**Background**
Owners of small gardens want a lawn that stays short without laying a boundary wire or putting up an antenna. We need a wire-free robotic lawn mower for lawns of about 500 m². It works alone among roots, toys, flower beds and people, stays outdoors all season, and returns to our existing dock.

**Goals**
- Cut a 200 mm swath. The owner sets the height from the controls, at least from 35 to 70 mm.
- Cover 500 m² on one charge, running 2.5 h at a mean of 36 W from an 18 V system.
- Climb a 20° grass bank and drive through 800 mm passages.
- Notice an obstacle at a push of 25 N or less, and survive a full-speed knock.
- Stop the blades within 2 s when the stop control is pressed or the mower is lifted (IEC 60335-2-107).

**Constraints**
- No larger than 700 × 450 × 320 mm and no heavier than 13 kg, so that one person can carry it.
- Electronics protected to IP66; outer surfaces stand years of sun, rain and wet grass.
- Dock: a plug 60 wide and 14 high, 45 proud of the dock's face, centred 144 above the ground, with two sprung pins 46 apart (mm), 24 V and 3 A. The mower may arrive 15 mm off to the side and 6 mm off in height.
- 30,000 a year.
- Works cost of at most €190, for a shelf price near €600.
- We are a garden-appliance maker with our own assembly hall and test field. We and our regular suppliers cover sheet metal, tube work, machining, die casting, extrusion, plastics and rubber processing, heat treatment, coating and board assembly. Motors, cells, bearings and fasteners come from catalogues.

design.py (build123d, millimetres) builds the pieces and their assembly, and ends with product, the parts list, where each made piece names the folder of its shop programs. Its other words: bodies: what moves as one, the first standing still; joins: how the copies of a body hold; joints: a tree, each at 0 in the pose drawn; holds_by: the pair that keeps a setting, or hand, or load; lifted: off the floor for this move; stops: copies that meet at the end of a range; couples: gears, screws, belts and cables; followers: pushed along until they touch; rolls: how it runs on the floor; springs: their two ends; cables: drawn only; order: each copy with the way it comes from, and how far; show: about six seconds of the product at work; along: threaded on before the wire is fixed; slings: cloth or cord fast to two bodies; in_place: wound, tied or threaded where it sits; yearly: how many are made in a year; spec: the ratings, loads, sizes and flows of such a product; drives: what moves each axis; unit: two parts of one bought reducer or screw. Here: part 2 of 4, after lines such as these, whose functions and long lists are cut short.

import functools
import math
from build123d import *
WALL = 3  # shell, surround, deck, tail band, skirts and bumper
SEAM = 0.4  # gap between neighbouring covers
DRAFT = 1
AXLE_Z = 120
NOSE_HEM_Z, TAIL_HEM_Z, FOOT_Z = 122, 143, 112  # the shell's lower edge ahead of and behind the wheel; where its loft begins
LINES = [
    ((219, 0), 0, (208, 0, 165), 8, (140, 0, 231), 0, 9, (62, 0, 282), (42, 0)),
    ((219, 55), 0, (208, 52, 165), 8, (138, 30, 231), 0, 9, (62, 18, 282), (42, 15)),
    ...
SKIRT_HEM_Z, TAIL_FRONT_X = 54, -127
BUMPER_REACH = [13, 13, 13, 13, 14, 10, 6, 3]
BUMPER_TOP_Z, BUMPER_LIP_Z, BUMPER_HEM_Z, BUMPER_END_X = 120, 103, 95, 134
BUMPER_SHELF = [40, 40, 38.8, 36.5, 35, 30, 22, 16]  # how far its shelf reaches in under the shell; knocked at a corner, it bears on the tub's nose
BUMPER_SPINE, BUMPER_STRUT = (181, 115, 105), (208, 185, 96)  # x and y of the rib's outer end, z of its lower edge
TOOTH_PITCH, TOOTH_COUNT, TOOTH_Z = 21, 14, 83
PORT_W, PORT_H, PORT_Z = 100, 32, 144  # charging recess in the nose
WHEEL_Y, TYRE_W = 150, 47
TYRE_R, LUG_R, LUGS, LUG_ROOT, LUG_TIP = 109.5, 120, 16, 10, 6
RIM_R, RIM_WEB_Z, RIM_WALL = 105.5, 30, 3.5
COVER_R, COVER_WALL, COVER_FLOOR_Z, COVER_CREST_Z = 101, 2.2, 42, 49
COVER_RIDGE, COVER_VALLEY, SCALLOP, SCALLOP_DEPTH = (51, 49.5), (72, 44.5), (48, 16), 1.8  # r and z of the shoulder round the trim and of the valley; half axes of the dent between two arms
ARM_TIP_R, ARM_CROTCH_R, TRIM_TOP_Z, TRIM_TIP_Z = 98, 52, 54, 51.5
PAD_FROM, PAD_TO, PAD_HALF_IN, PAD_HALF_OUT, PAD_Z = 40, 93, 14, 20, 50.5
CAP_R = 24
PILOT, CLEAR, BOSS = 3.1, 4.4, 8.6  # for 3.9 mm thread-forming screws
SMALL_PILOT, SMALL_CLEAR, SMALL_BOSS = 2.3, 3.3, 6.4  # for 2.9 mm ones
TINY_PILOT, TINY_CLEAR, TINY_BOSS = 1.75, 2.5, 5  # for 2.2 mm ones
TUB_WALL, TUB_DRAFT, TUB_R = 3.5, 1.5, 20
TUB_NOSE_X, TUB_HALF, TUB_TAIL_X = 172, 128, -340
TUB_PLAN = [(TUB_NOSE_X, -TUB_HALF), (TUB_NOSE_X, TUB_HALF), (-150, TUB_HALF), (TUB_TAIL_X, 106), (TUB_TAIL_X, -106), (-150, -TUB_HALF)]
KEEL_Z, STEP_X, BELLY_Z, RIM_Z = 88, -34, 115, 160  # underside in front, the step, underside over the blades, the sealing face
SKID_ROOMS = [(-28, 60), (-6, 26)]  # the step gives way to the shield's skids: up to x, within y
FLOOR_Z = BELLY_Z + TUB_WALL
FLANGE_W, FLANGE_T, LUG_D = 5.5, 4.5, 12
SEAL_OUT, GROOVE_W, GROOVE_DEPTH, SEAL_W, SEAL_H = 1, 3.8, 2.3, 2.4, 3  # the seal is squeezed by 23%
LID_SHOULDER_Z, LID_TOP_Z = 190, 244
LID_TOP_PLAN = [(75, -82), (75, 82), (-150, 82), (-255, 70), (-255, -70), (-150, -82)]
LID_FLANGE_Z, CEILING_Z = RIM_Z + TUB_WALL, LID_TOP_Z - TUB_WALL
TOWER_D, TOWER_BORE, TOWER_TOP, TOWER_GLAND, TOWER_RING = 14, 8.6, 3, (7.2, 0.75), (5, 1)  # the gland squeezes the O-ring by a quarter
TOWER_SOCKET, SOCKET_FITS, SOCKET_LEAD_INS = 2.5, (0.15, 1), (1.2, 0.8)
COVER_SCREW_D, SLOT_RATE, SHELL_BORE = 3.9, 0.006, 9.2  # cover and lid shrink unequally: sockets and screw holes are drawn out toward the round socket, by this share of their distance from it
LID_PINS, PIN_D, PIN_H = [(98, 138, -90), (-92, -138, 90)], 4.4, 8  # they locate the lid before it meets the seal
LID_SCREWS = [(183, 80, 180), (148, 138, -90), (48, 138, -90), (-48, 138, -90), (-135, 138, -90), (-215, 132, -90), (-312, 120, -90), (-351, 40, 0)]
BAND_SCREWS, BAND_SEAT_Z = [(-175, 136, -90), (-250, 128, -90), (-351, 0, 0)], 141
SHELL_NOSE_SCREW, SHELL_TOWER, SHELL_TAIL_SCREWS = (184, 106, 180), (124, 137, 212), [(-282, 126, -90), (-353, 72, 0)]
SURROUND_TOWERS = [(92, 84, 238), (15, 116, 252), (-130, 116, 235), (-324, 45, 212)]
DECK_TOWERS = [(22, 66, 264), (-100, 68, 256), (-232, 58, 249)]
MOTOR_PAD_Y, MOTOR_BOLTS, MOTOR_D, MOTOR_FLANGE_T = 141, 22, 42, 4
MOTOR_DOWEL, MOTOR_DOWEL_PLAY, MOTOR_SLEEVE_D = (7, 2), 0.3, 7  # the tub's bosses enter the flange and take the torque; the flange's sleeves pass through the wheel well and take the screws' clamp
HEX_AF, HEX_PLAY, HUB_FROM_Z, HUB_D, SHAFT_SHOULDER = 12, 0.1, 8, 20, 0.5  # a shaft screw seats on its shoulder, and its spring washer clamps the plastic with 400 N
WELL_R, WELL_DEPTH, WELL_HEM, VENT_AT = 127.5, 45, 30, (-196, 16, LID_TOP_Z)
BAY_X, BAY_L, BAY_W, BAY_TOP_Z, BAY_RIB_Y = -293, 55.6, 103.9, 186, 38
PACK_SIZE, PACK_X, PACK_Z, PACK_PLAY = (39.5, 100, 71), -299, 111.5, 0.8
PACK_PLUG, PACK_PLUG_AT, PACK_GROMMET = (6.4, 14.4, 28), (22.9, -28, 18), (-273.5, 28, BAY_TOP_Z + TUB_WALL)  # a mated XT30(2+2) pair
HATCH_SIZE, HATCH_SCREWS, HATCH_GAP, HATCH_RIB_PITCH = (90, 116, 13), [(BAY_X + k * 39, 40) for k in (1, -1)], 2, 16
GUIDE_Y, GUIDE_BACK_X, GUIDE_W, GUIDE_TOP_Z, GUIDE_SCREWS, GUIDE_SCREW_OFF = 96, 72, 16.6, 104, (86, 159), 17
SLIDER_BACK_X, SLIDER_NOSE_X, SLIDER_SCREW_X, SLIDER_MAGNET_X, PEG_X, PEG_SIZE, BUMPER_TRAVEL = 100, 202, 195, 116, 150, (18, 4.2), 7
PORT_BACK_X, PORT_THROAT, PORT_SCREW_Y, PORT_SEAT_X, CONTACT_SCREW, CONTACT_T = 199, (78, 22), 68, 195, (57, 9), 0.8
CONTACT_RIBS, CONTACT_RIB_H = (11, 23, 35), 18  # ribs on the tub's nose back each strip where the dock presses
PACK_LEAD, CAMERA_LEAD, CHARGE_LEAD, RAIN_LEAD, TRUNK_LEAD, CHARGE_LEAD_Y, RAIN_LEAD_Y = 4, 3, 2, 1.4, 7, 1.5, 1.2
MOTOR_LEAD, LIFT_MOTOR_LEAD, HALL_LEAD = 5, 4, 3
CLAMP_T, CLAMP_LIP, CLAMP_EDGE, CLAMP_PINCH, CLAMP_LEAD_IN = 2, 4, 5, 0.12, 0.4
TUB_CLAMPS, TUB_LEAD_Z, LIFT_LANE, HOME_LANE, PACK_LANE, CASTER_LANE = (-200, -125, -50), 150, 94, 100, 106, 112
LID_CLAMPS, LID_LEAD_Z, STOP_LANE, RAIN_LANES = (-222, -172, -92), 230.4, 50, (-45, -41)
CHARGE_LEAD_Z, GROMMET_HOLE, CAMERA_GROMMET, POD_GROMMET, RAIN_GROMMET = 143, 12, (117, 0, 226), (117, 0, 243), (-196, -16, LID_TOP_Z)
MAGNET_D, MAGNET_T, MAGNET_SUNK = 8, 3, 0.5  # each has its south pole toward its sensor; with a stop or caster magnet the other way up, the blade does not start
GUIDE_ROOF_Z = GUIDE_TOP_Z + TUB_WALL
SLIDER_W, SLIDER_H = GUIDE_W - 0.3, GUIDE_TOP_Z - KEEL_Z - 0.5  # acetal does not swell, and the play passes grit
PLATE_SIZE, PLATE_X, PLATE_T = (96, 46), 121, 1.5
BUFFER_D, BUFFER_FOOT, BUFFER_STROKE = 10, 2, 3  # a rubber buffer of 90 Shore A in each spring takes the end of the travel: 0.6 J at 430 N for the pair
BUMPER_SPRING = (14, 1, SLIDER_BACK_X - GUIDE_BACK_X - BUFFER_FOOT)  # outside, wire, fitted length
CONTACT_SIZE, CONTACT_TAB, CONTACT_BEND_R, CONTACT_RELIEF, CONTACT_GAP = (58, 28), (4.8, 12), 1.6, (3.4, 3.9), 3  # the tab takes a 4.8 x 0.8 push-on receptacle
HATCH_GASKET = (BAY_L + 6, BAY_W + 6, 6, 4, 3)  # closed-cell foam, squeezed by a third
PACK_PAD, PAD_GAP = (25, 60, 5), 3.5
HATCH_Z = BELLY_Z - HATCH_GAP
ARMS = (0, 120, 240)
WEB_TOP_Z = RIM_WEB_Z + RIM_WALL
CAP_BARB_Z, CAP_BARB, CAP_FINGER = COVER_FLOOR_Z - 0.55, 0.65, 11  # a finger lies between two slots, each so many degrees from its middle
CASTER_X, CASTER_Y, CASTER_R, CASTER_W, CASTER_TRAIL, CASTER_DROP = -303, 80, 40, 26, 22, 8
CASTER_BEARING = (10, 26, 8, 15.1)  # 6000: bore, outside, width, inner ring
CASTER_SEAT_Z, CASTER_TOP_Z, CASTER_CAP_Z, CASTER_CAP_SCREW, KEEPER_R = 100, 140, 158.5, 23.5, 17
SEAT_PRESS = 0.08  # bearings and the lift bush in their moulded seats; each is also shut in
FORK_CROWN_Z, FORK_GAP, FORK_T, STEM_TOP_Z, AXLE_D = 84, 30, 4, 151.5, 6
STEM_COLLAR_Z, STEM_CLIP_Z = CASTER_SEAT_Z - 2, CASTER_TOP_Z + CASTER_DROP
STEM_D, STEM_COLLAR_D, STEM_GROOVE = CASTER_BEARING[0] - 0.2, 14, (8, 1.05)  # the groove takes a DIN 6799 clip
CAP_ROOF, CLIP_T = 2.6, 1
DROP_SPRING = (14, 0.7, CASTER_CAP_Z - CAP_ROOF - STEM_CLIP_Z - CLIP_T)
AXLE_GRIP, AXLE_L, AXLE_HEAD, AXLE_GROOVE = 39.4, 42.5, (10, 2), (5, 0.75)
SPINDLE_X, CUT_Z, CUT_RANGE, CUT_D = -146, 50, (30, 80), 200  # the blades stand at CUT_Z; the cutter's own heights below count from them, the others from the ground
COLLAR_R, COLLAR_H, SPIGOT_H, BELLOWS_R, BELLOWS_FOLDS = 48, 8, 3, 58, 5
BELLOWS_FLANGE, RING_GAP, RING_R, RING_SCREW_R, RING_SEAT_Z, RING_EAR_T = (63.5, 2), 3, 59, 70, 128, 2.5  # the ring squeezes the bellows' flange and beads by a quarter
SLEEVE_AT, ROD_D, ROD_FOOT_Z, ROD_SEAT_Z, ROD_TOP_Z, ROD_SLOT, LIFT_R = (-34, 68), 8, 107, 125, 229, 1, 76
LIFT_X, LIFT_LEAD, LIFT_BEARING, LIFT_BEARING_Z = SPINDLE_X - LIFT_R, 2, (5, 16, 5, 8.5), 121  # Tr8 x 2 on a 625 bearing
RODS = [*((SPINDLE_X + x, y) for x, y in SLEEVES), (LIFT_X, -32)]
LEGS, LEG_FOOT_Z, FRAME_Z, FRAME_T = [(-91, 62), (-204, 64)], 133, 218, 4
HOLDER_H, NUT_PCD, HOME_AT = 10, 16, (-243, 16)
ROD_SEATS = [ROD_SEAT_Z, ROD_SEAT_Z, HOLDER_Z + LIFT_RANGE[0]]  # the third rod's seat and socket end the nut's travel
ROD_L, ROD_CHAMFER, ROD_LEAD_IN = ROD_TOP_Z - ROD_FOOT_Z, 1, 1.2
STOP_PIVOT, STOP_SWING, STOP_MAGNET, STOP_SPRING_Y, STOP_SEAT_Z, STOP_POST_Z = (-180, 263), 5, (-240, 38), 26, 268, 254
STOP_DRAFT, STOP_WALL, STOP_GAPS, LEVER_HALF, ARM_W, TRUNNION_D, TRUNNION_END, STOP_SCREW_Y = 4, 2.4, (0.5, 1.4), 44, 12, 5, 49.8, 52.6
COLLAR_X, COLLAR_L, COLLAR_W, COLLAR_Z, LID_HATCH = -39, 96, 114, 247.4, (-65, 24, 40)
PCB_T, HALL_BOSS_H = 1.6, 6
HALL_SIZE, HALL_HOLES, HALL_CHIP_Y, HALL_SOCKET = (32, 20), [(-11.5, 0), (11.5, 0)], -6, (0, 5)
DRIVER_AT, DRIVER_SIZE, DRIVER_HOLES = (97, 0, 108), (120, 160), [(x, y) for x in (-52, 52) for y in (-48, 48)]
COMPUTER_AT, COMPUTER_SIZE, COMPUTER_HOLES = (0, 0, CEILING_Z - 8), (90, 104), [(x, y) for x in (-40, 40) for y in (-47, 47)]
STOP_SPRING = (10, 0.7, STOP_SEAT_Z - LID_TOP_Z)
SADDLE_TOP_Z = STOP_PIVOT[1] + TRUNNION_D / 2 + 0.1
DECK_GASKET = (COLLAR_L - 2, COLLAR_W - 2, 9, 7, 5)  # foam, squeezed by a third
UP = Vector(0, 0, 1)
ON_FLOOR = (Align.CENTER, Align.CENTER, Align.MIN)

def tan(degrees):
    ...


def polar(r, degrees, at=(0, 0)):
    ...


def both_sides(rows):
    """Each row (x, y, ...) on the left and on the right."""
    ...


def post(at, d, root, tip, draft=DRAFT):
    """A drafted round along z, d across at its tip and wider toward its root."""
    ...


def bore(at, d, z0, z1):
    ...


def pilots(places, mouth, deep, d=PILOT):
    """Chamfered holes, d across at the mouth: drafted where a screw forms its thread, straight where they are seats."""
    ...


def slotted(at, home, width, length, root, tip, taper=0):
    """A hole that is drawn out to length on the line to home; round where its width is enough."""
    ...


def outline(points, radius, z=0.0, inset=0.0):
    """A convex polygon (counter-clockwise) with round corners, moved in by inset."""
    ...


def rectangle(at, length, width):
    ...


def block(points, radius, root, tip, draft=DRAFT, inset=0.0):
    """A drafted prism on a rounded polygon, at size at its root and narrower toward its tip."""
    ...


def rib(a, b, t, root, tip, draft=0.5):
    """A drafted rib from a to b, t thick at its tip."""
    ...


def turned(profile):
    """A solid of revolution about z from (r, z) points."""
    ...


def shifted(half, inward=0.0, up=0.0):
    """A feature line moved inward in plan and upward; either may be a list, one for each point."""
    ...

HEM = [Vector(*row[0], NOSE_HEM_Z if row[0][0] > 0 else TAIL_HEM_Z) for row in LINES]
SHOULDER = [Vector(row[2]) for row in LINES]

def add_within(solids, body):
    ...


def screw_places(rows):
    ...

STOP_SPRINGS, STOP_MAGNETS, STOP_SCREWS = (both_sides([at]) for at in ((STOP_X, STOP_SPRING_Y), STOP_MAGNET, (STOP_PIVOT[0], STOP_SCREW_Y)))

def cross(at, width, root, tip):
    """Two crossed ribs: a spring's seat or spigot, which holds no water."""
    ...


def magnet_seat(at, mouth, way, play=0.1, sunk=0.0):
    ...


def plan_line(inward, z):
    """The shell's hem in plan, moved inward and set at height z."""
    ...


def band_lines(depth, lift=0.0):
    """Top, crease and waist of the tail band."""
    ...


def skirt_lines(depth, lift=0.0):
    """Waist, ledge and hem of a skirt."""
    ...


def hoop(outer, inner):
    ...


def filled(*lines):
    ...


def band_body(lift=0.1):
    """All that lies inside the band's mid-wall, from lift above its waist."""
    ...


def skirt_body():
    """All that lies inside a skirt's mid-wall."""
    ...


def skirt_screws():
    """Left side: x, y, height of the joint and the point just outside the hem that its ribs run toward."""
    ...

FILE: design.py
def make_tail_band():
    with BuildPart() as band:
        add(hoop(band_lines(0), band_lines(WALL)))
        split(bisect_by=Plane((TAIL_FRONT_X, 0, TAIL_HEM_Z), z_dir=(1, 0, -tan(DRAFT))), keep=Keep.BOTTOM)
        # Tubes that are screwed to the tub, and bosses for the skirts
        tubes = screw_places(BAND_SCREWS)
        bosses = [(x, side * y, z, (hem.X, side * hem.Y)) for x, y, z, hem in skirt_screws() for side in (1, -1)]
        add_within([rib(polar(5.2, way + 180, (x, y)), polar(70, way + 180, (x, y)), 2, 75, BAND_SEAT_Z - 2) for x, y, way in tubes], band_body())
        add_within([rib((x, y), hem, 2, 75, z + 15) for x, y, z, hem in bosses], band_body())
        add([post(at, 13, 96, BAND_SEAT_Z, 0.5) for at in tubes] + [post((x, y), BOSS, z, z + 17, 0.5) for x, y, z, _ in bosses])
        add([s for at in tubes for s in (post(at, TOWER_BORE, 80, BAND_SEAT_Z - TOWER_TOP, 0.5), bore(at, CLEAR, 130, 150))], mode=Mode.SUBTRACT)
        add([s for at in bosses for s in pilots([at], at[2], 14.5)], mode=Mode.SUBTRACT)
    return band.part


@functools.cache
def make_left_skirt():
    with BuildPart() as skirt:
        add(hoop(skirt_lines(0), skirt_lines(WALL)))
        split(bisect_by=Plane((TAIL_FRONT_X + 2, 0, SKIRT_HEM_Z), z_dir=(1, 0, tan(DRAFT))), keep=Keep.BOTTOM)
        split(bisect_by=Plane((0, SEAM / 2, SKIRT_HEM_Z), z_dir=(0, 1, -tan(0.6))), keep=Keep.TOP)
        for x, y, z, hem in skirt_screws():  # ribbed screw eyes
            foot = Vector(x, y) + (Vector(hem.X, hem.Y) - Vector(x, y)).normalized() * 4.6
            add_within([rib((foot.X, foot.Y), (hem.X, hem.Y), 2, 100, z - 10)], skirt_body())
            add(bore((x, y), 12, z - WALL, z))
            add([bore((x, y), CLEAR, z - 5, z + 1), bore((x, y), 12.4, z, z + 5)], mode=Mode.SUBTRACT)
    return skirt.part


def make_right_skirt():
    with BuildPart() as skirt:
        add(mirror(make_left_skirt(), Plane.XZ, mode=Mode.PRIVATE))
    return skirt.part


def bumper_lines(depth):
    """Inner edge of the shelf, its outer edge, the lip and the hem."""
    reach, shelf = (rows + rows[-1:] * (len(LINES) - len(rows)) for rows in (BUMPER_REACH, BUMPER_SHELF))
    return (plan_line(shelf, BUMPER_TOP_Z - depth), plan_line(0.8 * depth, BUMPER_TOP_Z - depth), plan_line([0.3 + depth - r for r in reach], BUMPER_LIP_Z - depth / 3),
            plan_line([depth - r for r in reach], BUMPER_HEM_Z))


@functools.cache
def bumper_body():
    """All that lies under the bumper's mid-wall; below the hem it gives the comb's teeth their rake."""
    _, top, lip, hem = bumper_lines(WALL / 2)
    return filled(top, lip, shifted(hem, 0, 0.6), shifted(hem, 9, TOOTH_Z - BUMPER_HEM_Z - 1))


def make_bumper():
    screws = both_sides([(SLIDER_SCREW_X, GUIDE_Y)])
    with BuildPart() as bumper:
        add(hoop(bumper_lines(0), bumper_lines(WALL)))
        split(bisect_by=Plane((BUMPER_END_X, 0, BUMPER_HEM_Z), z_dir=(1, 0, -tan(DRAFT))), keep=Keep.TOP)
        teeth = [(k - (TOOTH_COUNT - 1) / 2) * TOOTH_PITCH for k in range(TOOTH_COUNT)]
        butts = [y for y in teeth if abs(abs(y) - GUIDE_Y) < SLIDER_W / 2]
        add_within([rib((SLIDER_NOSE_X + 0.1 if y in butts else 206, y), (236, y), 2.2, BUMPER_TOP_Z, TOOTH_Z) for y in teeth], bumper_body())
        # A spine under the shelf, and a strut from it to each corner, keep the ends from bending back into the tyres
        knees = both_sides([BUMPER_SPINE])
        add(rib(*knees, 2, BUMPER_TOP_Z - 1, BUMPER_SPINE[2]))
        add_within([rib(knee, corner, 2, BUMPER_TOP_Z, corner[2]) for knee, corner in zip(knees, both_sides([BUMPER_STRUT]))], bumper_body())
        add([post(knee, WALL, BUMPER_TOP_Z - 1, BUMPER_STRUT[2], 0.5) for knee in knees])
        # Two teeth butt on the sliders' noses and take a knock; gussets and bosses sit on the sliders
        add([rib((SLIDER_SCREW_X + 2, y), (SLIDER_NOSE_X + 2, y), 2.2, BUMPER_TOP_Z - 1, KEEL_Z + SLIDER_H) for y in butts])
        add([post(at, BOSS, BUMPER_TOP_Z - 1, KEEL_Z + SLIDER_H) for at in screws])
        add(pilots(screws, KEEL_Z + SLIDER_H, 14), mode=Mode.SUBTRACT)
    return bumper.part


# ---------------------------------------------------------------- charging recess: z points forward from the contacts' face, x to the left
NOSE_LEAN = (HEM[0].X - SHOULDER[0].X) / (SHOULDER[0].Z - HEM[0].Z)
PORT_DEPTH = HEM[0].X - (PORT_Z - HEM[0].Z) * NOSE_LEAN - WALL - 1.2 - PORT_BACK_X
PORT_FRONT = Plane((0, 0, PORT_DEPTH), x_dir=(1, 0, 0), z_dir=(0, NOSE_LEAN, 1))
CONTACT_HOLES = [(i * CONTACT_SCREW[0], j * CONTACT_SCREW[1]) for i in (1, -1) for j in (1, -1)]


def funnel(wall):
    with BuildPart() as cone:
        with BuildSketch(Plane.XY.offset(0 if wall else -0.01)):
            RectangleRounded(PORT_THROAT[0] + 3 * wall, PORT_THROAT[1] + 2.2 * wall, 3 + wall)
        with BuildSketch(PORT_FRONT.offset(-0.5 if wall else 0.01)):
            RectangleRounded(PORT_W + 2.4 * wall, PORT_H + 1 + 1.8 * wall, 5 + wall)
        loft()
    return cone.part.solid()


def make_charging_socket():
    legs, seat = [(PORT_SCREW_Y, 0), (-PORT_SCREW_Y, 0)], PORT_SEAT_X - PORT_BACK_X
    with BuildPart() as socket:
        add([funnel(2.5), *(post(at, 12.6, 25, seat) for at in legs), *(post(at, SMALL_BOSS, 25, 0) for at in CONTACT_HOLES)])
        split(bisect_by=PORT_FRONT.offset(-1), keep=Keep.BOTTOM)
        add(block(rectangle((0, 0), 2 * PORT_SCREW_Y + 20, PORT_H + 10), 6, -5, 25, 0).split(PORT_FRONT, Keep.BOTTOM).split(PORT_FRONT.offset(-2.5)))
        add([funnel(0), *(s for at in legs for s in (post(at, 8.2, 25, seat + TOWER_TOP), bore(at, CLEAR, seat, 5)))], mode=Mode.SUBTRACT)
        add([s for at in CONTACT_HOLES for s in pilots([at], 0, PORT_DEPTH - at[1] * NOSE_LEAN - 1.5, SMALL_PILOT)], mode=Mode.SUBTRACT)
    return socket.part


def make_charging_contact():
    """The strip's inner end lies at x = 0; its tab is bent back from that end, between two reliefs."""
    length, width = CONTACT_SIZE
    with BuildPart() as contact:
        with BuildSketch():
            RectangleRounded(length, width, 2, align=(Align.MIN, Align.CENTER))
            Rectangle(2 * CONTACT_RELIEF[0], 2 * CONTACT_RELIEF[1], mode=Mode.SUBTRACT)
            with Locations(*[(CONTACT_SCREW[0] - CONTACT_GAP, side * CONTACT_SCREW[1]) for side in (1, -1)]):
                Circle(SMALL_CLEAR / 2, mode=Mode.SUBTRACT)
        extrude(amount=-CONTACT_T)
        with BuildSketch(Plane.XZ):
            with BuildLine():
                FilletPolyline((6, 0), (0, 0), (0, -CONTACT_TAB[1]), radius=CONTACT_BEND_R + CONTACT_T)
                offset(amount=CONTACT_T, side=Side.LEFT)
            make_face()
        extrude(amount=CONTACT_TAB[0] / 2, both=True)
    return contact.part


# ---------------------------------------------------------------- tub and lid
CASTERS = both_sides([(CASTER_X, CASTER_Y)])
MOTOR_HOLES = [(i * MOTOR_BOLTS, j * MOTOR_BOLTS) for i in (1, -1) for j in (1, -1)]
DRIVER_SCREWS = [(DRIVER_AT[0] + x, y) for x, y in DRIVER_HOLES]
PLATE_SCREWS = both_sides([(x, GUIDE_Y + k * GUIDE_SCREW_OFF) for x in GUIDE_SCREWS for k in (1, -1)])
CAP_SCREWS = [(x + k * CASTER_CAP_SCREW, y) for x, y in CASTERS for k in (1, -1)]
KEEPER_SCREWS = [(x + k * KEEPER_R, y) for x, y in CASTERS for k in (1, -1)]  # their collars keep the lower swivel bearings in
RING_SCREWS = [polar(RING_SCREW_R, a, (SPINDLE_X, 0)) for a in range(30, 360, 60)]
# The Hall boards' places: behind the bumper, over the casters, under the lift, and under the stop lever's tail
BUMPER_HALLS = [Location((SLIDER_MAGNET_X, side * (GUIDE_Y + 3), GUIDE_ROOF_Z + HALL_BOSS_H), (0, 0, 90 - side * 90)) for side in (1, -1)]
CASTER_HALLS = [Location((x - HALL_CHIP_Y, y, CASTER_CAP_Z + HALL_BOSS_H), (0, 0, -90)) for x, y in CASTERS]
HOME_HALL = Pos(HOME_AT[0], HOME_AT[1] - HALL_CHIP_Y, FLOOR_Z + HALL_BOSS_H)
STOP_HALLS = [Plane((x + HALL_CHIP_Y, y, CEILING_Z - HALL_BOSS_H), x_dir=(0, -1, 0), z_dir=-UP).location for x, y in STOP_MAGNETS]


def holes_of(places, holes):
    return [tuple((place * Location(hole)).position) for place in places for hole in holes]


def side_plane(side, y):
    """z points outward along the axle."""
    return Plane((0, side * y, AXLE_Z), x_dir=(1, 0, 0), z_dir=(0, side, 0))


NOSE_PLANE = Plane((0, 0, PORT_Z), x_dir=(0, 1, 0), z_dir=(1, 0, 0))


def tub_body(depth):
    with BuildPart() as body:
        add(block(TUB_PLAN, TUB_R, RIM_Z + depth, KEEL_Z + depth, TUB_DRAFT, depth * (1 - tan(TUB_DRAFT))))
        add(block(rectangle((STEP_X - 200, 0), 400, 400), 5, BELLY_Z + depth, KEEL_Z - 5, -2, -depth), mode=Mode.SUBTRACT)
        fillet([e for e in body.edges() if abs(e.center().Z - BELLY_Z - depth) < 0.01 and abs(e.center().X - STEP_X - depth) < 0.01], 2 + depth)
        add([block(rectangle((x - 40, 0), 80, 2 * y), 3, BELLY_Z + depth, KEEL_Z - 5, -2, -depth) for x, y in SKID_ROOMS], mode=Mode.SUBTRACT)
    return body.part.solid()


def tub_hollows(wall):
    """What is moulded up into the tub from below, grown by wall: the battery bay and the slider tunnels."""
    tunnel = 92.5 if wall else 120  # it opens through the nose wall
    return [block(rectangle((BAY_X, 0), BAY_L, BAY_W), 3, BELLY_Z - 0.1 + wall / 2, BAY_TOP_Z + wall, DRAFT, -wall),
            *(block(rectangle((GUIDE_BACK_X + tunnel / 2, y), tunnel, GUIDE_W), 1.5, KEEL_Z - 0.1 + wall / 2, GUIDE_TOP_Z + wall, 0.5, -wall - 0.15) for y in (GUIDE_Y, -GUIDE_Y))]


def motor_bore(side):
    return side_plane(side, MOTOR_PAD_Y) * post((0, 0), MOTOR_D + 0.3, 0.1, -19, 0.5)


def charge_hole():
    return NOSE_PLANE * bore((0, CHARGE_LEAD_Z - PORT_Z), GROMMET_HOLE, TUB_NOSE_X - 5.5, TUB_NOSE_X + 1)


def lug(x, y, way, root, tip, reach=11):
    """A flat eye that stands out from a flange."""
    with BuildPart() as eye:
        with BuildSketch(Plane.XY.offset(root)):
            with Locations(Location(polar(reach / 2 - 2, way, (x, y)), way)):
                SlotCenterToCenter(reach - 4, LUG_D)
        extrude(amount=tip - root, taper=DRAFT)
    return eye.part.solid()


def rod_holes(mouths, end):
    """Each has a lead-in and closes on its rod at the bottom. The first locates the cutter; the second is a slot, so that the pair cannot bind."""
    holes = []
    for at, mouth, slot in zip(RODS, mouths, (0, ROD_SLOT, 0)):
        way = math.copysign(1, end - mouth)
        flare = 0.02 + abs(end - mouth) * tan(0.5)
        sections = [(mouth - way * 0.1, flare + ROD_LEAD_IN + 0.1), (mouth + way * ROD_LEAD_IN, flare), (end, 0.02)]
        wires = [outline(rectangle(at, ROD_D, ROD_D + slot), ROD_D / 2 - 0.05, z, -more) if slot else Wire.make_circle(ROD_D / 2 + more, Plane((*at, z))) for z, more in sections]
        holes.append(Solid.make_loft(wires, ruled=True))
    return holes


def lead_clamp(x, z, root, leads, wall=None):
    """A rib from root across the leads (lane, diameter) that pass x at height z, with a notch for each; it may run on to a wall."""
    way, lanes = math.copysign(1, z - root), [y for y, _ in leads] + ([wall] if wall else [])
    tip = z + way * CLAMP_LIP
    with BuildPart() as clamp:
        add(rib((x, min(lanes) - CLAMP_EDGE), (x, max(lanes) + CLAMP_EDGE), CLAMP_T, root, tip))
        for y, d in leads:
            notch = (x - CLAMP_T, y), (x + CLAMP_T, y), d * (1 - CLAMP_PINCH), tip + way * 0.1
            add([rib(*notch, z - way * d / 2), rib(*notch, tip - way * CLAMP_LEAD_IN, 45)], mode=Mode.SUBTRACT)
    return clamp.part.solid()

def make_tub():
    room, lugs = tub_body(TUB_WALL), screw_places(LID_SCREWS + BAND_SCREWS)
    spindle, lift, under = (SPINDLE_X, 0), (LIFT_X, 0), RIM_Z - FLANGE_T
    with BuildPart() as tub:
        add(tub_body(0))
        add([block(TUB_PLAN, TUB_R, RIM_Z, under, DRAFT, -FLANGE_W), *(lug(*p, RIM_Z, under) for p in lugs + LID_PINS)])
        add([post(at, BOSS, under + 1, BAND_SEAT_Z) for at in screw_places(BAND_SCREWS)])
        add([rib(polar(6.5, way, (x, y)), polar(13, way, (x, y)), 2, under + 1, BAND_SEAT_Z) for x, y, way in screw_places(LID_SCREWS)])
        for side in (1, -1):  # gearmotor pads
            pad = [post((0, 0), MOTOR_D + 8.6, -17, 0), *(s for at in MOTOR_HOLES for s in (post(at, BOSS, -17, 0), post(at, MOTOR_DOWEL[0] - MOTOR_DOWEL_PLAY, -1, MOTOR_DOWEL[1] - 0.2), rib((at[0] * 0.75, at[1] * 0.75), at, 2.2, -17, -1)))]
            add([side_plane(side, MOTOR_PAD_Y) * s for s in pad])
        add([NOSE_PLANE * post((side * PORT_SCREW_Y, 0), BOSS, TUB_NOSE_X - 2, PORT_SEAT_X) for side in (1, -1)])
        add([NOSE_PLANE * rib((side * y, -CONTACT_RIB_H / 2), (side * y, CONTACT_RIB_H / 2), 2, TUB_NOSE_X - 2, PORT_BACK_X - CONTACT_T) for y in CONTACT_RIBS for side in (1, -1)])
        add([post(at, ROD_D + 6, BELLY_Z + 1, ROD_FOOT_Z - WALL) for at in RODS])
        add(room, mode=Mode.SUBTRACT)
        # Floor ribs, and saddles under the gearmotors
        inside = tub_body(TUB_WALL / 2)
        add_within([rib((-282, side * 97), (STEP_X + 2, side * 97), 2, BELLY_Z, FLOOR_Z + 10) for side in (1, -1)] + [rib((x, -130), (x, 130), 2, BELLY_Z, FLOOR_Z + 6) for x in (-62, -270)]
                   + [rib((STEP_X, y), (-STEP_X, y), 2.2, KEEL_Z, 108) - side_plane(1, 0) * bore((0, 0), MOTOR_D + 0.6, -150, 150) for y in (-98, -48, 48, 98)]
                   + [rib((-STEP_X - 1, y), (TUB_NOSE_X, y), 2, KEEL_Z, KEEL_Z + 12) for y in (-48, 0, 48)] + [rib((x, -GUIDE_Y), (x, GUIDE_Y), 2, KEEL_Z, KEEL_Z + 12) for x in (-STEP_X, 104, 135)]
                   + [rib((x, side * 116), (x, side * 130), 2, KEEL_Z, RIM_Z - 6) for x in (-100, 52, 135) for side in (1, -1)], inside)
        left = [(LIFT_LANE, LIFT_MOTOR_LEAD), (HOME_LANE, HALL_LEAD), (PACK_LANE, PACK_LEAD), (CASTER_LANE, HALL_LEAD)]
        add_within([lead_clamp(x, TUB_LEAD_Z, BELLY_Z, leads, wall) for x in TUB_CLAMPS for leads, wall in ((left, TUB_HALF), ([(-CASTER_LANE, HALL_LEAD)], -TUB_HALF))], inside)
        add(tub_hollows(TUB_WALL))
        add([post(spindle, 2 * COLLAR_R - 2, FLOOR_Z - 1, FLOOR_Z + SPIGOT_H, 14), *(post(at, SMALL_BOSS, FLOOR_Z - 1, RING_SEAT_Z) for at in RING_SCREWS), post(lift, LIFT_BEARING[1] + 6, FLOOR_Z - 1, LIFT_BEARING_Z + LIFT_BEARING[2]),
             *(post(at, ROD_D + 6, FLOOR_Z - 1, z) for at, z in zip(RODS, ROD_SEATS)), *(post(at, BOSS, FLOOR_Z - 1, LEG_FOOT_Z) for at in both_sides(LEGS))])
        add([s for at in CASTERS for s in (post(at, 31.6, BELLY_Z + 1, CASTER_SEAT_Z, 0.5), post(at, 31.6, BELLY_Z + 1, CASTER_TOP_Z, 0.5))])
        add([post(at, SMALL_BOSS, BELLY_Z + 1, CASTER_SEAT_Z) for at in KEEPER_SCREWS])
        add([post(at, BOSS, FLOOR_Z - 1, CASTER_TOP_Z) for at in CAP_SCREWS] + [rib((x, y - 14), (x, y - 26), 2, FLOOR_Z - 1, CASTER_TOP_Z - 4) for x, y in ((CASTER_X, CASTER_Y), (CASTER_X, 40 - CASTER_Y))])
        add([post(at, BOSS, BELLY_Z + 1, BELLY_Z + 16) for at in both_sides(HATCH_SCREWS)] + [post(at, SMALL_BOSS, KEEL_Z + 1, KEEL_Z + 13) for at in PLATE_SCREWS])
        halls = holes_of([*BUMPER_HALLS, HOME_HALL], HALL_HOLES)
        add([post(at, TINY_BOSS, at[2] - HALL_BOSS_H - 1, at[2]) for at in halls] + [post(at, SMALL_BOSS, KEEL_Z + 1, DRIVER_AT[2]) for at in DRIVER_SCREWS])
        add([*tub_hollows(0), motor_bore(1), motor_bore(-1), charge_hole(), post(spindle, 2 * COLLAR_R - 7, BELLY_Z - 1, FLOOR_Z + SPIGOT_H + 1, 0.5), bore(PACK_GROMMET, GROMMET_HOLE, BAY_TOP_Z - 1, BAY_TOP_Z + 5)], mode=Mode.SUBTRACT)
        add([block(rectangle((PEG_X, y), *PEG_SIZE), 0.5, GUIDE_TOP_Z + 1, GUIDE_TOP_Z - 6) for y in (GUIDE_Y, -GUIDE_Y)])  # the sliders' stops
        ahead = PACK_X + PACK_SIZE[0] / 2 + PACK_PLAY + 0.6
        add([rib((ahead, y), (BAY_X + BAY_L / 2 + 0.5, y), 1.6, BAY_TOP_Z + 1, FLOOR_Z + 4) for y in (BAY_RIB_Y, -BAY_RIB_Y)])  # they keep the pack out of the plug's room
        add(block(TUB_PLAN, TUB_R, RIM_Z + 1, RIM_Z - GROOVE_DEPTH, 0, -SEAL_OUT - GROOVE_W / 2) - block(TUB_PLAN, TUB_R, RIM_Z + 2, RIM_Z - 5, 0, GROOVE_W / 2 - SEAL_OUT), mode=Mode.SUBTRACT)
        seat, bearing = CASTER_BEARING[1] - SEAT_PRESS, CASTER_BEARING[2]
        add([s for at in CASTERS for s in (*pilots([at], CASTER_SEAT_Z, bearing, seat), *pilots([at], CASTER_TOP_Z, -bearing, seat), post(at, seat - 2, CASTER_SEAT_Z, CASTER_TOP_Z - 1, 0.5))], mode=Mode.SUBTRACT)
        add([*pilots([lift], LIFT_BEARING_Z + LIFT_BEARING[2], -LIFT_BEARING[2], LIFT_BEARING[1] - SEAT_PRESS), bore(lift, 13, FLOOR_Z, LIFT_BEARING_Z + 1), *rod_holes(ROD_SEATS, ROD_FOOT_Z)], mode=Mode.SUBTRACT)
        add([*pilots(both_sides(LEGS), LEG_FOOT_Z, FLOOR_Z - LEG_FOOT_Z), *pilots(CAP_SCREWS, CASTER_TOP_Z, FLOOR_Z - CASTER_TOP_Z), *pilots(both_sides(HATCH_SCREWS), BELLY_Z, 14),
             *pilots(RING_SCREWS, RING_SEAT_Z, FLOOR_Z - RING_SEAT_Z, SMALL_PILOT), *pilots(LID_PINS[:1], RIM_Z, -FLANGE_T - 1, PIN_D + 0.1), block(rectangle(LID_PINS[1], PIN_D + 2, PIN_D + 0.1), 2, under - 0.1, RIM_Z + 0.1, -0.5),
             *pilots(screw_places(BAND_SCREWS), BAND_SEAT_Z, 16), *pilots(PLATE_SCREWS, KEEL_Z, 11, SMALL_PILOT), *pilots(KEEPER_SCREWS, CASTER_SEAT_Z, 13, SMALL_PILOT), *pilots(DRIVER_SCREWS, DRIVER_AT[2], -14, SMALL_PILOT),
             *(s for at in halls for s in pilots([at], at[2], -HALL_BOSS_H - 0.5, TINY_PILOT)), *(bore(at, CLEAR, under - 1, RIM_Z + 1) for at in screw_places(LID_SCREWS)),
             *(side_plane(side, MOTOR_PAD_Y) * s for side in (1, -1) for s in pilots(MOTOR_HOLES, MOTOR_DOWEL[1] - 0.2, -16)),
             *(NOSE_PLANE * s for s in pilots([(PORT_SCREW_Y, 0), (-PORT_SCREW_Y, 0)], PORT_SEAT_X, -22))], mode=Mode.SUBTRACT)
    return tub.part


def make_lid_seal():
    with BuildPart() as seal:
        add(block(TUB_PLAN, TUB_R, 0, SEAL_H, 0, -SEAL_OUT - SEAL_W / 2))
        add(block(TUB_PLAN, TUB_R, -1, SEAL_H + 1, 0, SEAL_W / 2 - SEAL_OUT), mode=Mode.SUBTRACT)
    return seal.part


def lid_body(depth):
    lean = (LID_SHOULDER_Z - RIM_Z) * tan(2)
    return Solid.make_loft([outline(TUB_PLAN, TUB_R, RIM_Z - depth + (0 if depth else 1), depth), outline(TUB_PLAN, TUB_R, LID_SHOULDER_Z - depth / 2, lean + depth),
                            outline(LID_TOP_PLAN, TUB_R, LID_TOP_Z - depth, depth / 3)], ruled=True)


SEALED_TOWERS = both_sides([*SURROUND_TOWERS, *DECK_TOWERS])  # their screws come out of the dry room
LID_TOWERS = both_sides([SHELL_TOWER]) + SEALED_TOWERS
COMPUTER_PLACE = Plane(COMPUTER_AT, x_dir=(1, 0, 0), z_dir=-UP).location


def tower_bores(grow=0.0):
    towers = [post(at, (TOWER_BORE if at in SEALED_TOWERS else SHELL_BORE) + 2 * grow, RIM_Z - 1, at[2] - TOWER_TOP + grow, 0.7) for at in LID_TOWERS]
    return towers + [post(CAMERA_GROMMET, 17 + 2 * grow, 200, CAMERA_GROMMET[2] - TUB_WALL + grow)]


def drift(at, home):
    """The room that a cover's boss needs on the line to its round socket."""
    return round(SLOT_RATE * math.dist(at[:2], home[:2]), 1)


def tower_socket(at, home):
    """The socket, its lead-in and the screw's hole, which ends within the O-ring where there is one."""
    z, mouth, kind = at[2], at[2] + TOWER_SOCKET + 0.1, 0 if at in both_sides([home]) else 1
    width, length, flare = BOSS + SOCKET_FITS[kind], BOSS + SOCKET_FITS[0] + drift(at, home), SOCKET_LEAD_INS[kind] + 0.1
    hole = min(COVER_SCREW_D + drift(at, home), TOWER_RING[0] if at in SEALED_TOWERS else math.inf)
    return [slotted(at, home, width, length, z, mouth), slotted(at, home, width + 2 * flare, length + 2 * flare, mouth, mouth - flare - 0.1, 45), slotted(at, home, CLEAR, hole, z - 4, z + 1)]


def make_lid():
    shell_lugs = screw_places([SHELL_NOSE_SCREW, *SHELL_TAIL_SCREWS])
    small = [*((at, TINY_BOSS, TINY_PILOT) for at in holes_of(STOP_HALLS, HALL_HOLES)), *((at, SMALL_BOSS, SMALL_PILOT) for at in holes_of([COMPUTER_PLACE], COMPUTER_HOLES))]
    with BuildPart() as lid:
        add(lid_body(0))
        add([block(TUB_PLAN, TUB_R, RIM_Z, LID_FLANGE_Z, DRAFT, -FLANGE_W), *(lug(*p, RIM_Z, LID_FLANGE_Z, 13) for p in screw_places(LID_SCREWS) + shell_lugs + LID_PINS)])
        add([s for at in LID_PINS for s in (post(at, PIN_D - 0.1, RIM_Z + 1, RIM_Z - FLANGE_T, 0.5), post(at, 2.2, RIM_Z - FLANGE_T, RIM_Z - PIN_H, 16))])
        add([post((x, y), TOWER_D, RIM_Z, z + TOWER_SOCKET, 0.7) for x, y, z in LID_TOWERS] + [post(CAMERA_GROMMET, 23, 200, CAMERA_GROMMET[2])])
        add([s for x, y, way in screw_places(LID_SCREWS) for s in (post((x, y), BOSS, RIM_Z + 1, RIM_Z + 16), rib(polar(3, way, (x, y)), polar(13, way, (x, y)), 2, RIM_Z + 1, RIM_Z + 14))])
        add([rib((x, side * 126), (x, side * (y - 5.5)), 2, RIM_Z + 1, LID_SHOULDER_Z - 2) for x, y, _ in [SHELL_TOWER] for side in (1, -1)])
        add([lid_body(TUB_WALL), *tower_bores()], mode=Mode.SUBTRACT)
        add_within([rib((x, -130), (x, 130), 2, LID_TOP_Z, CEILING_Z - 7) for x in (-84, -180, 56)], lid_body(TUB_WALL / 2))
        for x in LID_CLAMPS:
            rain = [(y, RAIN_LEAD) for y in RAIN_LANES if x > RAIN_GROMMET[0]]
            add([lead_clamp(x, LID_LEAD_Z, CEILING_Z + 1, leads) for leads in ([(STOP_LANE, HALL_LEAD)], [(-STOP_LANE, HALL_LEAD), *rain])])
        add([post(at, boss, CEILING_Z + 1, at[2]) for at, boss, _ in small])
        for towers in ([SHELL_TOWER], SURROUND_TOWERS, DECK_TOWERS):
            add([s for at in both_sides(towers) for s in tower_socket(at, towers[0])], mode=Mode.SUBTRACT)
        # The stop lever's saddles, with the bosses of the screws that keep it in, and its springs' spigots
        x, z = STOP_PIVOT
        for side in (1, -1):
            y = side * (LEVER_HALF + 2.2)
            add([rib((x - 6.5, y), (x + 6.5, y), 3, LID_TOP_Z - 1, SADDLE_TOP_Z), rib((x, y), (x, side * STOP_SCREW_Y), 2, LID_TOP_Z - 1, z - 4), post((x, side * STOP_SCREW_Y), SMALL_BOSS, LID_TOP_Z - 1, SADDLE_TOP_Z, 0.5)])
        notch, half = TRUNNION_D + 0.2, TRUNNION_END + 0.15
        add([Plane((x, 0, z), z_dir=(0, 1, 0)) * bore((0, 0), notch, -half, half), rib((x, -half), (x, half), notch, SADDLE_TOP_Z + 1, z), *pilots(STOP_SCREWS, SADDLE_TOP_Z, -14, SMALL_PILOT)], mode=Mode.SUBTRACT)
        add([s for at in STOP_SPRINGS for s in cross(at, 7.6, LID_TOP_Z - 1, STOP_POST_Z)])
        add([bore(at, TOWER_GLAND[0], at[2] - TOWER_GLAND[1], at[2] + 1) for at in SEALED_TOWERS], mode=Mode.SUBTRACT)
        add([*pilots(screw_places(LID_SCREWS), RIM_Z, 14), *(s for at, _, pilot in small for s in pilots([at], at[2], CEILING_Z + 0.5 - at[2], pilot)),
             *(slotted(at, SHELL_TOWER, CLEAR, COVER_SCREW_D + drift(at, SHELL_TOWER), RIM_Z - 1, LID_FLANGE_Z + 1) for at in shell_lugs),
             *(bore(at, GROMMET_HOLE, at[2] - 4, at[2] + 1) for at in (CAMERA_GROMMET, RAIN_GROMMET, VENT_AT)),
             block(rectangle((LID_HATCH[0], 0), *LID_HATCH[1:]), 5, CEILING_Z - 0.1, LID_TOP_Z + 1)], mode=Mode.SUBTRACT)
    return lid.part


def frame_gasket(length, width, radius, band, t):
    with BuildPart() as gasket:
        with BuildSketch():
            RectangleRounded(length + band, width + band, radius + band / 2)
            RectangleRounded(length - band, width - band, radius - band / 2, mode=Mode.SUBTRACT)
        extrude(amount=t)
    return gasket.part


def make_deck_gasket():
    return frame_gasket(*DECK_GASKET)


def make_hatch_gasket():
    return frame_gasket(*HATCH_GASKET)


def make_battery_pad():
    with BuildPart() as pad:
        with BuildSketch():
            RectangleRounded(*PACK_PAD[:2], 5)
        extrude(amount=PACK_PAD[2])
    return pad.part


def hatch_pan(wall):
    """The hollow in which the pack stands on its pad, grown by wall."""
    return block(rectangle((0, 0), BAY_L, BAY_W), 3, 0.1 - wall / 2, PACK_Z - PAD_GAP - HATCH_Z - wall, DRAFT, -wall)


def make_battery_hatch():
    """z = 0 is the face that presses on the gasket. Its rim, pan and ribs keep it flat within 0.1 against gasket and pads."""
    screws = [(x - BAY_X, y) for x, y in both_sides(HATCH_SCREWS)]
    length, width, deep = HATCH_SIZE
    plan = rectangle((0, 0), length, width)
    with BuildPart() as hatch:
        add(block(plan, 6, 0, -deep))
        add(block(plan, 6, -deep - 0.1, -WALL, 0.5, 2), mode=Mode.SUBTRACT)
        add([hatch_pan(WALL - 0.4), *(post(at, 8, 0, HATCH_GAP) for at in screws)])
        add([rib((1 - length / 2, k * HATCH_RIB_PITCH), (length / 2 - 1, k * HATCH_RIB_PITCH), 1.6, -1, -deep) for k in range(-3, 4)] + [rib((0, 1 - width / 2), (0, width / 2 - 1), 1.6, -1, -deep)])
        add([hatch_pan(0), *(bore(at, CLEAR, -5, 3) for at in screws)], mode=Mode.SUBTRACT)
    return hatch.part


# ---------------------------------------------------------------- bumper guides
def make_bumper_slider():
    """x as in the mower; it slides on z = 0."""
    slot = (PEG_X - PEG_SIZE[0] / 2, PEG_X + PEG_SIZE[0] / 2 + BUMPER_TRAVEL)
    pockets = [(SLIDER_BACK_X + 3, SLIDER_MAGNET_X - 6), (SLIDER_MAGNET_X + 6, slot[0] - 3), slot, (slot[1] + 3, SLIDER_SCREW_X - 7)]
    with BuildPart() as slider:
        add(block(rectangle(((SLIDER_BACK_X + SLIDER_NOSE_X) / 2, 0), SLIDER_NOSE_X - SLIDER_BACK_X, SLIDER_W), 2, 0, SLIDER_H, 0.5))
        add([block(rectangle(((a + b) / 2, 0), b - a, SLIDER_W - 5.4), 1, SLIDER_H + 0.1, 2.7, 0.5) for a, b in pockets], mode=Mode.SUBTRACT)
        add(rib((slot[1] + 2, 0), (SLIDER_SCREW_X - 6, 0), 2, 2, SLIDER_H))  # it backs the wall that meets the stop
        magnet, screw = (SLIDER_MAGNET_X, 0), (SLIDER_SCREW_X, 0)
        add([magnet_seat(magnet, SLIDER_H, -1, -SEAT_PRESS), block(rectangle(magnet, 7, SLIDER_W - 5.4), 2, -0.1, SLIDER_H - MAGNET_T - 2.5), post(screw, 8.6, -0.1, SLIDER_H - 3.5), bore(screw, CLEAR, 0, 20)], mode=Mode.SUBTRACT)
    return slider.part


def make_bumper_buffer():
    """The spring stands on its foot and holds it against the tunnel's end."""
    r, length = BUFFER_D / 2, SLIDER_BACK_X - GUIDE_BACK_X - BUMPER_TRAVEL + BUFFER_STROKE
    with BuildPart() as buffer:
        add(turned([(0, 0), (BUMPER_SPRING[0] / 2, 0), (BUMPER_SPRING[0] / 2, BUFFER_FOOT), (r + 0.2, BUFFER_FOOT), (r - 0.1, length - 1), (r - 1.1, length), (0, length)]))
        add(post((0, 0), 2.6, 0, length, 0.5), mode=Mode.SUBTRACT)
    return buffer.part


def make_slider_plate():
    with BuildPart() as plate:
        with BuildSketch():
            RectangleRounded(*PLATE_SIZE, 4)
            with Locations(*[(x - PLATE_X, k * GUIDE_SCREW_OFF) for x in GUIDE_SCREWS for k in (1, -1)]):
                Circle(SMALL_CLEAR / 2, mode=Mode.SUBTRACT)
        extrude(amount=PLATE_T)
    return plate.part


def coil(outer, wire, length):
    with BuildPart() as tube:
        Cylinder(outer / 2, length, align=ON_FLOOR)
        Cylinder(outer / 2 - wire, length, align=ON_FLOOR, mode=Mode.SUBTRACT)
    return tube.part


def make_bumper_spring():
    return coil(*BUMPER_SPRING)


def make_drop_spring():
    return coil(*DROP_SPRING)


def make_stop_spring():
    return coil(*STOP_SPRING)


# ---------------------------------------------------------------- drive wheels: z outward, x along one trim arm
TRIM_SCREWS = [polar(38, a + 60) for a in ARMS]
RIM_OUTSIDE = [(RIM_R - RIM_WEB_Z * tan(0.6), 0), (RIM_R, RIM_WEB_Z), (RIM_R - (TYRE_W - RIM_WEB_Z) * tan(0.6), TYRE_W)]


def hexagon(af, root, tip, draft):
    with BuildPart() as prism:
        with BuildSketch(Plane.XY.offset(root)):
            RegularPolygon(af / 2, 6, major_radius=False)
        with BuildSketch(Plane.XY.offset(tip)):
            RegularPolygon(af / 2 - abs(tip - root) * tan(draft), 6, major_radius=False)
        loft(ruled=True)
    return prism.part.solid()


def make_wheel_well():
    """The dark liner of a wheel arch; z = 0 lies on the gearmotor's flange, y points up."""
    with BuildPart() as well:
        add(post((0, 0), 2 * (WELL_R + WALL), WELL_DEPTH, 0))
        add(post((0, 0), 2 * WELL_R, WELL_DEPTH + 1, WALL), mode=Mode.SUBTRACT)
        split(bisect_by=Plane((0, 3, 0), z_dir=(0, 1, -tan(DRAFT))), keep=Keep.TOP)
        add(block([(-60, -WELL_HEM), (60, -WELL_HEM), (WELL_R - 4, 6), (4 - WELL_R, 6)], 1, 0, WALL, 0))
        add([bore((0, 0), 33, -1, 5), *(bore(at, MOTOR_SLEEVE_D + 0.4, -1, 5) for at in MOTOR_HOLES)], mode=Mode.SUBTRACT)
    return well.part


def make_wheel_rim():
    """Hidden by tyre and cover. Its hexagon has no draft, so that it fits the shaft from end to end."""
    inner = RIM_R - RIM_WALL - 0.3
    with BuildPart() as rim:
        add(turned([(0, WEB_TOP_Z), (0, HUB_FROM_Z), (HUB_D / 2, HUB_FROM_Z), (HUB_D / 2 + 0.3, RIM_WEB_Z), (19, RIM_WEB_Z), (19.4, 2), (21.6, 2), (22, RIM_WEB_Z), (inner, RIM_WEB_Z), (inner + 0.4, 0),
                    *RIM_OUTSIDE, (inner + 0.2, TYRE_W), (inner, WEB_TOP_Z)]))  # the collar round the hub is a labyrinth over the gearmotor's nose
        add([rib(polar(9 if k % 2 else 20.5, 15 + 30 * k), polar(inner + 1.5, 15 + 30 * k), 2, RIM_WEB_Z + 1, HUB_FROM_Z + 1) for k in range(12)])
        add([hexagon(HEX_AF + HEX_PLAY, HUB_FROM_Z - 0.1, WEB_TOP_Z + 0.1, 0), hexagon(HEX_AF + 1.6, HUB_FROM_Z - 0.1, HUB_FROM_Z + 0.9, 45), *(bore(at, CLEAR, 25, 40) for at in TRIM_SCREWS)], mode=Mode.SUBTRACT)
    return rim.part


def make_tyre():
    middle = TYRE_W / 2
    with BuildPart() as tyre:
        add(turned([*RIM_OUTSIDE[::-1], (TYRE_R - 0.5, 0), (TYRE_R, middle), (TYRE_R - 0.5, TYRE_W)]))
        for edge, stagger in ((TYRE_W, 0), (0, 0.5)):  # two staggered rows of lugs
            with BuildPart(mode=Mode.PRIVATE) as one:
                for z, less in ((middle, 0), (edge, 0.4)):
                    with BuildSketch(Plane.XY.offset(z)) as section:
                        Polygon((TYRE_R - 2, less - LUG_ROOT / 2), (LUG_R - less, less - LUG_TIP / 2), (LUG_R - less, LUG_TIP / 2 - less), (TYRE_R - 2, LUG_ROOT / 2 - less), align=None)
                        fillet(section.vertices().group_by(Axis.X)[-1], 1.2)
                loft(ruled=True)
            add([one.part.rotate(Axis.Z, (k + stagger) * 360 / LUGS) for k in range(LUGS)])
    return tyre.part


def dish(depth, foot):
    """The wheel cover's face, depth below it, as a solid that stands on foot."""
    crest, floor = COVER_CREST_Z - depth, COVER_FLOOR_Z - depth
    ridge, valley = ((r, z - depth) for r, z in (COVER_RIDGE, COVER_VALLEY))
    with BuildPart() as solid:
        with BuildSketch(Plane.XZ):
            with BuildLine():
                Polyline(ridge, (ridge[0] - 4 + 0.7 * depth, ridge[1]), (ridge[0] - 7 + 0.7 * depth, floor), (0, floor), (0, foot), (COVER_R - depth + 0.2, foot), (COVER_R - depth, crest - 1.6 + depth / 2),
                         (COVER_R - 1.6 - depth / 2, crest), (92, crest))
                Spline((92, crest), valley, tangents=((-1, 0), (-1, -0.25)))
                Line(valley, ridge)
            make_face()
        revolve(axis=Axis.Z)
    return solid.part.solid()


def scallop(depth):
    """The oval dent in the valley, midway between two arms."""
    with BuildPart() as dent:
        with BuildSketch(Plane.YZ):
            Ellipse(*SCALLOP)
            split(bisect_by=Plane.XZ, keep=Keep.BOTTOM)
        revolve(axis=Axis.Y)
    return dent.part.solid().translate((COVER_VALLEY[0], 0, COVER_VALLEY[1] + SCALLOP[1] - SCALLOP_DEPTH - depth)).rotate(Axis.Z, 60)


PAD_PLAN = [(PAD_TO, -PAD_HALF_OUT), (PAD_TO, PAD_HALF_OUT), (PAD_FROM, PAD_HALF_IN), (PAD_FROM, -PAD_HALF_IN)]
STAR_PLAN = [p for a in ARMS for p in (polar(ARM_TIP_R + 2, a - 14), polar(ARM_TIP_R + 2, a + 14), polar(ARM_CROTCH_R, a + 60))]


def thrice(solid):
    return [solid.rotate(Axis.Z, a) for a in ARMS]


def cover_body(depth, foot):
    with BuildPart() as body:
        add(dish(depth, foot))
        add(thrice(scallop(depth)), mode=Mode.SUBTRACT)
        add(thrice(block(PAD_PLAN, 5, PAD_Z - depth, COVER_FLOOR_Z - 4, -DRAFT, depth)))
    return body.part.solid()


def make_wheel_cover():
    with BuildPart() as cover:
        add(cover_body(0, WEB_TOP_Z))
        add(cover_body(COVER_WALL, WEB_TOP_Z - 1), mode=Mode.SUBTRACT)
        add([bore((0, 0), 2 * CAP_R + 1.6, 30, 50), *(bore(at, BOSS + 0.6, 30, 50) for at in TRIM_SCREWS)], mode=Mode.SUBTRACT)
    return cover.part


def trim_body(depth):
    """The three-armed star with its windows and middle opening, depth inside its faces."""
    foot = COVER_FLOOR_Z - 1 - depth
    with BuildPart() as body:
        for z, more in ((foot, 0), (TRIM_TOP_Z + 1, 1.6)):
            with BuildSketch(Plane.XY.offset(z)) as star:
                Polygon(*STAR_PLAN, align=None)
                if depth + more:
                    offset(amount=-depth - more, kind=Kind.INTERSECTION)
                fillet(star.vertices().filter_by(lambda v: math.hypot(v.X, v.Y) < 70), 14)
                fillet(star.vertices().filter_by(lambda v: math.hypot(v.X, v.Y) > 80), 7 - depth)
        loft(ruled=True)
        top, reach = TRIM_TOP_Z - depth, 78 if depth else 110
        add(turned([(CAP_R + depth - 0.1, foot), (reach, foot), (reach - 0.3, top - (TRIM_TOP_Z - TRIM_TIP_Z) * (reach - 30) / (ARM_TIP_R - 30)), (30, top), (CAP_R + depth + 0.1, top)]), mode=Mode.INTERSECT)
        ramp = [(x - 9 if x == PAD_FROM else x, y) for x, y in PAD_PLAN]
        window = Solid.make_loft([outline(PAD_PLAN, 5, foot - 1, -0.35 - depth), outline(PAD_PLAN, 5, PAD_Z - 1 - depth, -0.5 - depth), outline(ramp, 5, TRIM_TOP_Z + 0.5 - depth / 2, -1.6 - depth)], ruled=True)
        add(thrice(window), mode=Mode.SUBTRACT)
    return body.part


def make_wheel_trim():
    with BuildPart() as trim:
        add(trim_body(0))
        add(trim_body(2), mode=Mode.SUBTRACT)
        add(dish(-0.12, 30) - bore((0, 0), 2 * COVER_RIDGE[0] - 16, COVER_FLOOR_Z, 50), mode=Mode.SUBTRACT)
        add([post(at, BOSS - 0.6, TRIM_TOP_Z - 1.2, WEB_TOP_Z, 0.5) for at in TRIM_SCREWS])
        add(pilots(TRIM_SCREWS, WEB_TOP_Z, TRIM_TOP_Z - 2.4 - WEB_TOP_Z), mode=Mode.SUBTRACT)
    return trim.part


def cap_slots():
    """Beside the three fingers, and under the notch."""
    cut = lambda a, width, top: rib(polar(CAP_R - 4, a), polar(CAP_R + 2, a), width, WEB_TOP_Z - 1, top)
    return [*(cut(a + k * CAP_FINGER, 3, TRIM_TOP_Z - 4) for a in ARMS for k in (1, -1)), cut(60, 5, TRIM_TOP_Z - 2)]

def make_hub_cap():
    r = CAP_R - 0.25
    with BuildPart() as cap:
        add(turned([(0, TRIM_TOP_Z), (r - 1, TRIM_TOP_Z), (r - 0.15, TRIM_TOP_Z - 0.8), (r, CAP_BARB_Z), (r - 0.6, WEB_TOP_Z), (r - 1.6, WEB_TOP_Z), (r - 1.9, TRIM_TOP_Z - 2), (0, TRIM_TOP_Z - 2)]))
        # Three fingers snap behind the trim with 20 N, and their 45 degree ramps let go to a screwdriver in the notch
        barb = turned([(r - 0.5, CAP_BARB_Z + CAP_BARB + 0.5), (r + CAP_BARB, CAP_BARB_Z), (r + CAP_BARB - 0.05, CAP_BARB_Z - 0.5), (r - 0.8, CAP_BARB_Z - 6)])
        add_within([rib(polar(r - 3, a), polar(r + 3, a), 8.6, WEB_TOP_Z, TRIM_TOP_Z) for a in ARMS], barb)
        add([*cap_slots(), rib(polar(r - 1.1, 60), polar(r + 2, 60), 5, TRIM_TOP_Z + 1, TRIM_TOP_Z - 2.5)], mode=Mode.SUBTRACT)
    return cap.part


# ---------------------------------------------------------------- casters: z as in the mower, the swivel on the origin
FORK_HALF = FORK_GAP / 2 + FORK_T + (FORK_CROWN_Z - CASTER_R) * tan(0.6)  # outside, at the axle


def fork_wedge(half, top):
    """What lies within half of the middle plane at the crown, opening downward."""
    with BuildPart() as wedge:
        with BuildSketch(Plane.YZ):
            low = half + (FORK_CROWN_Z - 10) * tan(0.6)
            high = half - (top - FORK_CROWN_Z) * tan(0.6)
            Polygon((-low, 10), (low, 10), (high, top), (-high, top), align=None)
        extrude(amount=70, both=True)
    return wedge.part.solid()


def make_caster_fork():
    crown = FORK_CROWN_Z + FORK_T
    with BuildPart() as fork:
        with BuildSketch(Plane.XZ):
            with BuildLine():
                Polyline((11, crown), (13, FORK_CROWN_Z), polar(11, -33, (-CASTER_TRAIL, CASTER_R)))
                ThreePointArc(polar(11, -33, (-CASTER_TRAIL, CASTER_R)), (-CASTER_TRAIL, CASTER_R - 11), polar(11, 184, (-CASTER_TRAIL, CASTER_R)))
                Polyline(polar(11, 184, (-CASTER_TRAIL, CASTER_R)), (-34.5, FORK_CROWN_Z), (-32.5, crown), (11, crown))
            make_face()
        extrude(amount=30, both=True)
        add(fork_wedge(FORK_GAP / 2 + FORK_T, crown + 1), mode=Mode.INTERSECT)
        add(fork_wedge(FORK_GAP / 2, FORK_CROWN_Z), mode=Mode.SUBTRACT)
        add([post((0, 0), 17.5, crown - 1, STEM_COLLAR_Z), *(rib(polar(7, a), polar(reach, a), 2.4, crown - 1, STEM_COLLAR_Z - 3) for a, reach in ((90, 17), (270, 17), (160, 27), (200, 27)))])
        add(turned(stem_profile()), mode=Mode.SUBTRACT)  # moulded round the stem's knurl
        add(Plane((-CASTER_TRAIL, 0, CASTER_R), z_dir=(0, 1, 0)) * bore((0, 0), AXLE_D + 0.1, -30, 30), mode=Mode.SUBTRACT)
    return fork.part


def stem_profile():
    r, low = STEM_D / 2, FORK_CROWN_Z
    return [(0, low), (r - 0.5, low), (r, low + 0.8), (r, STEM_COLLAR_Z), (STEM_COLLAR_D / 2, STEM_COLLAR_Z), (STEM_COLLAR_D / 2, CASTER_SEAT_Z), (r, CASTER_SEAT_Z),
            (r, STEM_TOP_Z - 0.5), (r - 0.5, STEM_TOP_Z), (0, STEM_TOP_Z)]


def make_caster_stem():
    with BuildPart() as stem:
        add(turned(stem_profile()))
        add(sleeve(STEM_GROOVE[0], STEM_COLLAR_D, STEM_CLIP_Z, STEM_CLIP_Z + STEM_GROOVE[1]), mode=Mode.SUBTRACT)
    return stem.part


def axle_profile():
    r, (head, high) = AXLE_D / 2 - 0.02, AXLE_HEAD
    return [(0, -AXLE_L), (r - 0.5, -AXLE_L), (r, 0.5 - AXLE_L), (r, 0), (head / 2, 0), (head / 2, high - 0.5), (head / 2 - 0.5, high), (0, high)]


def make_caster_axle():
    with BuildPart() as axle:
        add(turned(axle_profile()))
        add(sleeve(AXLE_GROOVE[0], AXLE_HEAD[0], -AXLE_GRIP - AXLE_GROOVE[1], -AXLE_GRIP), mode=Mode.SUBTRACT)
    return axle.part


def make_caster_wheel():
    half, hub = CASTER_W / 2, FORK_GAP / 2
    with BuildPart() as wheel:
        with BuildSketch(Plane.XZ):
            with BuildLine():
                ThreePointArc((CASTER_R, 0), (CASTER_R - 0.6, half / 2), (CASTER_R - 2.2, half))
                Polyline((CASTER_R - 2.2, half), (CASTER_R - 4.4, half), (CASTER_R - 4.7, 1.7), (6.6, 1.7), (6.3, hub), (AXLE_D / 2 + 0.7, hub), (AXLE_D / 2 + 0.23, hub - 0.5), (AXLE_D / 2 + 0.08, 0), (CASTER_R, 0))
            make_face()
        revolve(axis=Axis.Z)
        add([rib(polar(5.5, a), polar(CASTER_R - 3.5, a), 2, 0, half - 2) for a in range(0, 360, 60)])
        mirror(about=Plane.XY)
    return wheel.part


def make_caster_cap():
    """z = 0 lies on the tower."""
    h, screws = CASTER_CAP_Z - CASTER_TOP_Z, [(CASTER_CAP_SCREW, 0), (-CASTER_CAP_SCREW, 0)]
    bosses = [(-HALL_CHIP_Y, x) for x, _ in HALL_HOLES]  # they set the Hall chip over the stem's magnet
    with BuildPart() as cap:
        with BuildSketch():
            SlotCenterToCenter(2 * CASTER_CAP_SCREW, 12)
            Circle(17)
        extrude(amount=WALL)
        add([post((0, 0), 30, 1, h), *(post(at, TINY_BOSS, 1, h + HALL_BOSS_H) for at in bosses)])
        add([post((0, 0), 24, -0.1, h - CAP_ROOF), *(bore(at, CLEAR, -1, 5) for at in screws), *pilots(bosses, h + HALL_BOSS_H, -HALL_BOSS_H - 0.5, TINY_PILOT)], mode=Mode.SUBTRACT)
        add(sleeve(26.4, 30.6, 0, 1.15), mode=Mode.SUBTRACT)  # for a 27 x 1.5 O-ring
        add([rib(polar(DROP_SPRING[0] / 2 + 0.3, a), polar(13, a), 1.4, h - 1, h - CAP_ROOF - 3) for a in range(30, 360, 60)])  # they centre the drop spring
    return cap.part
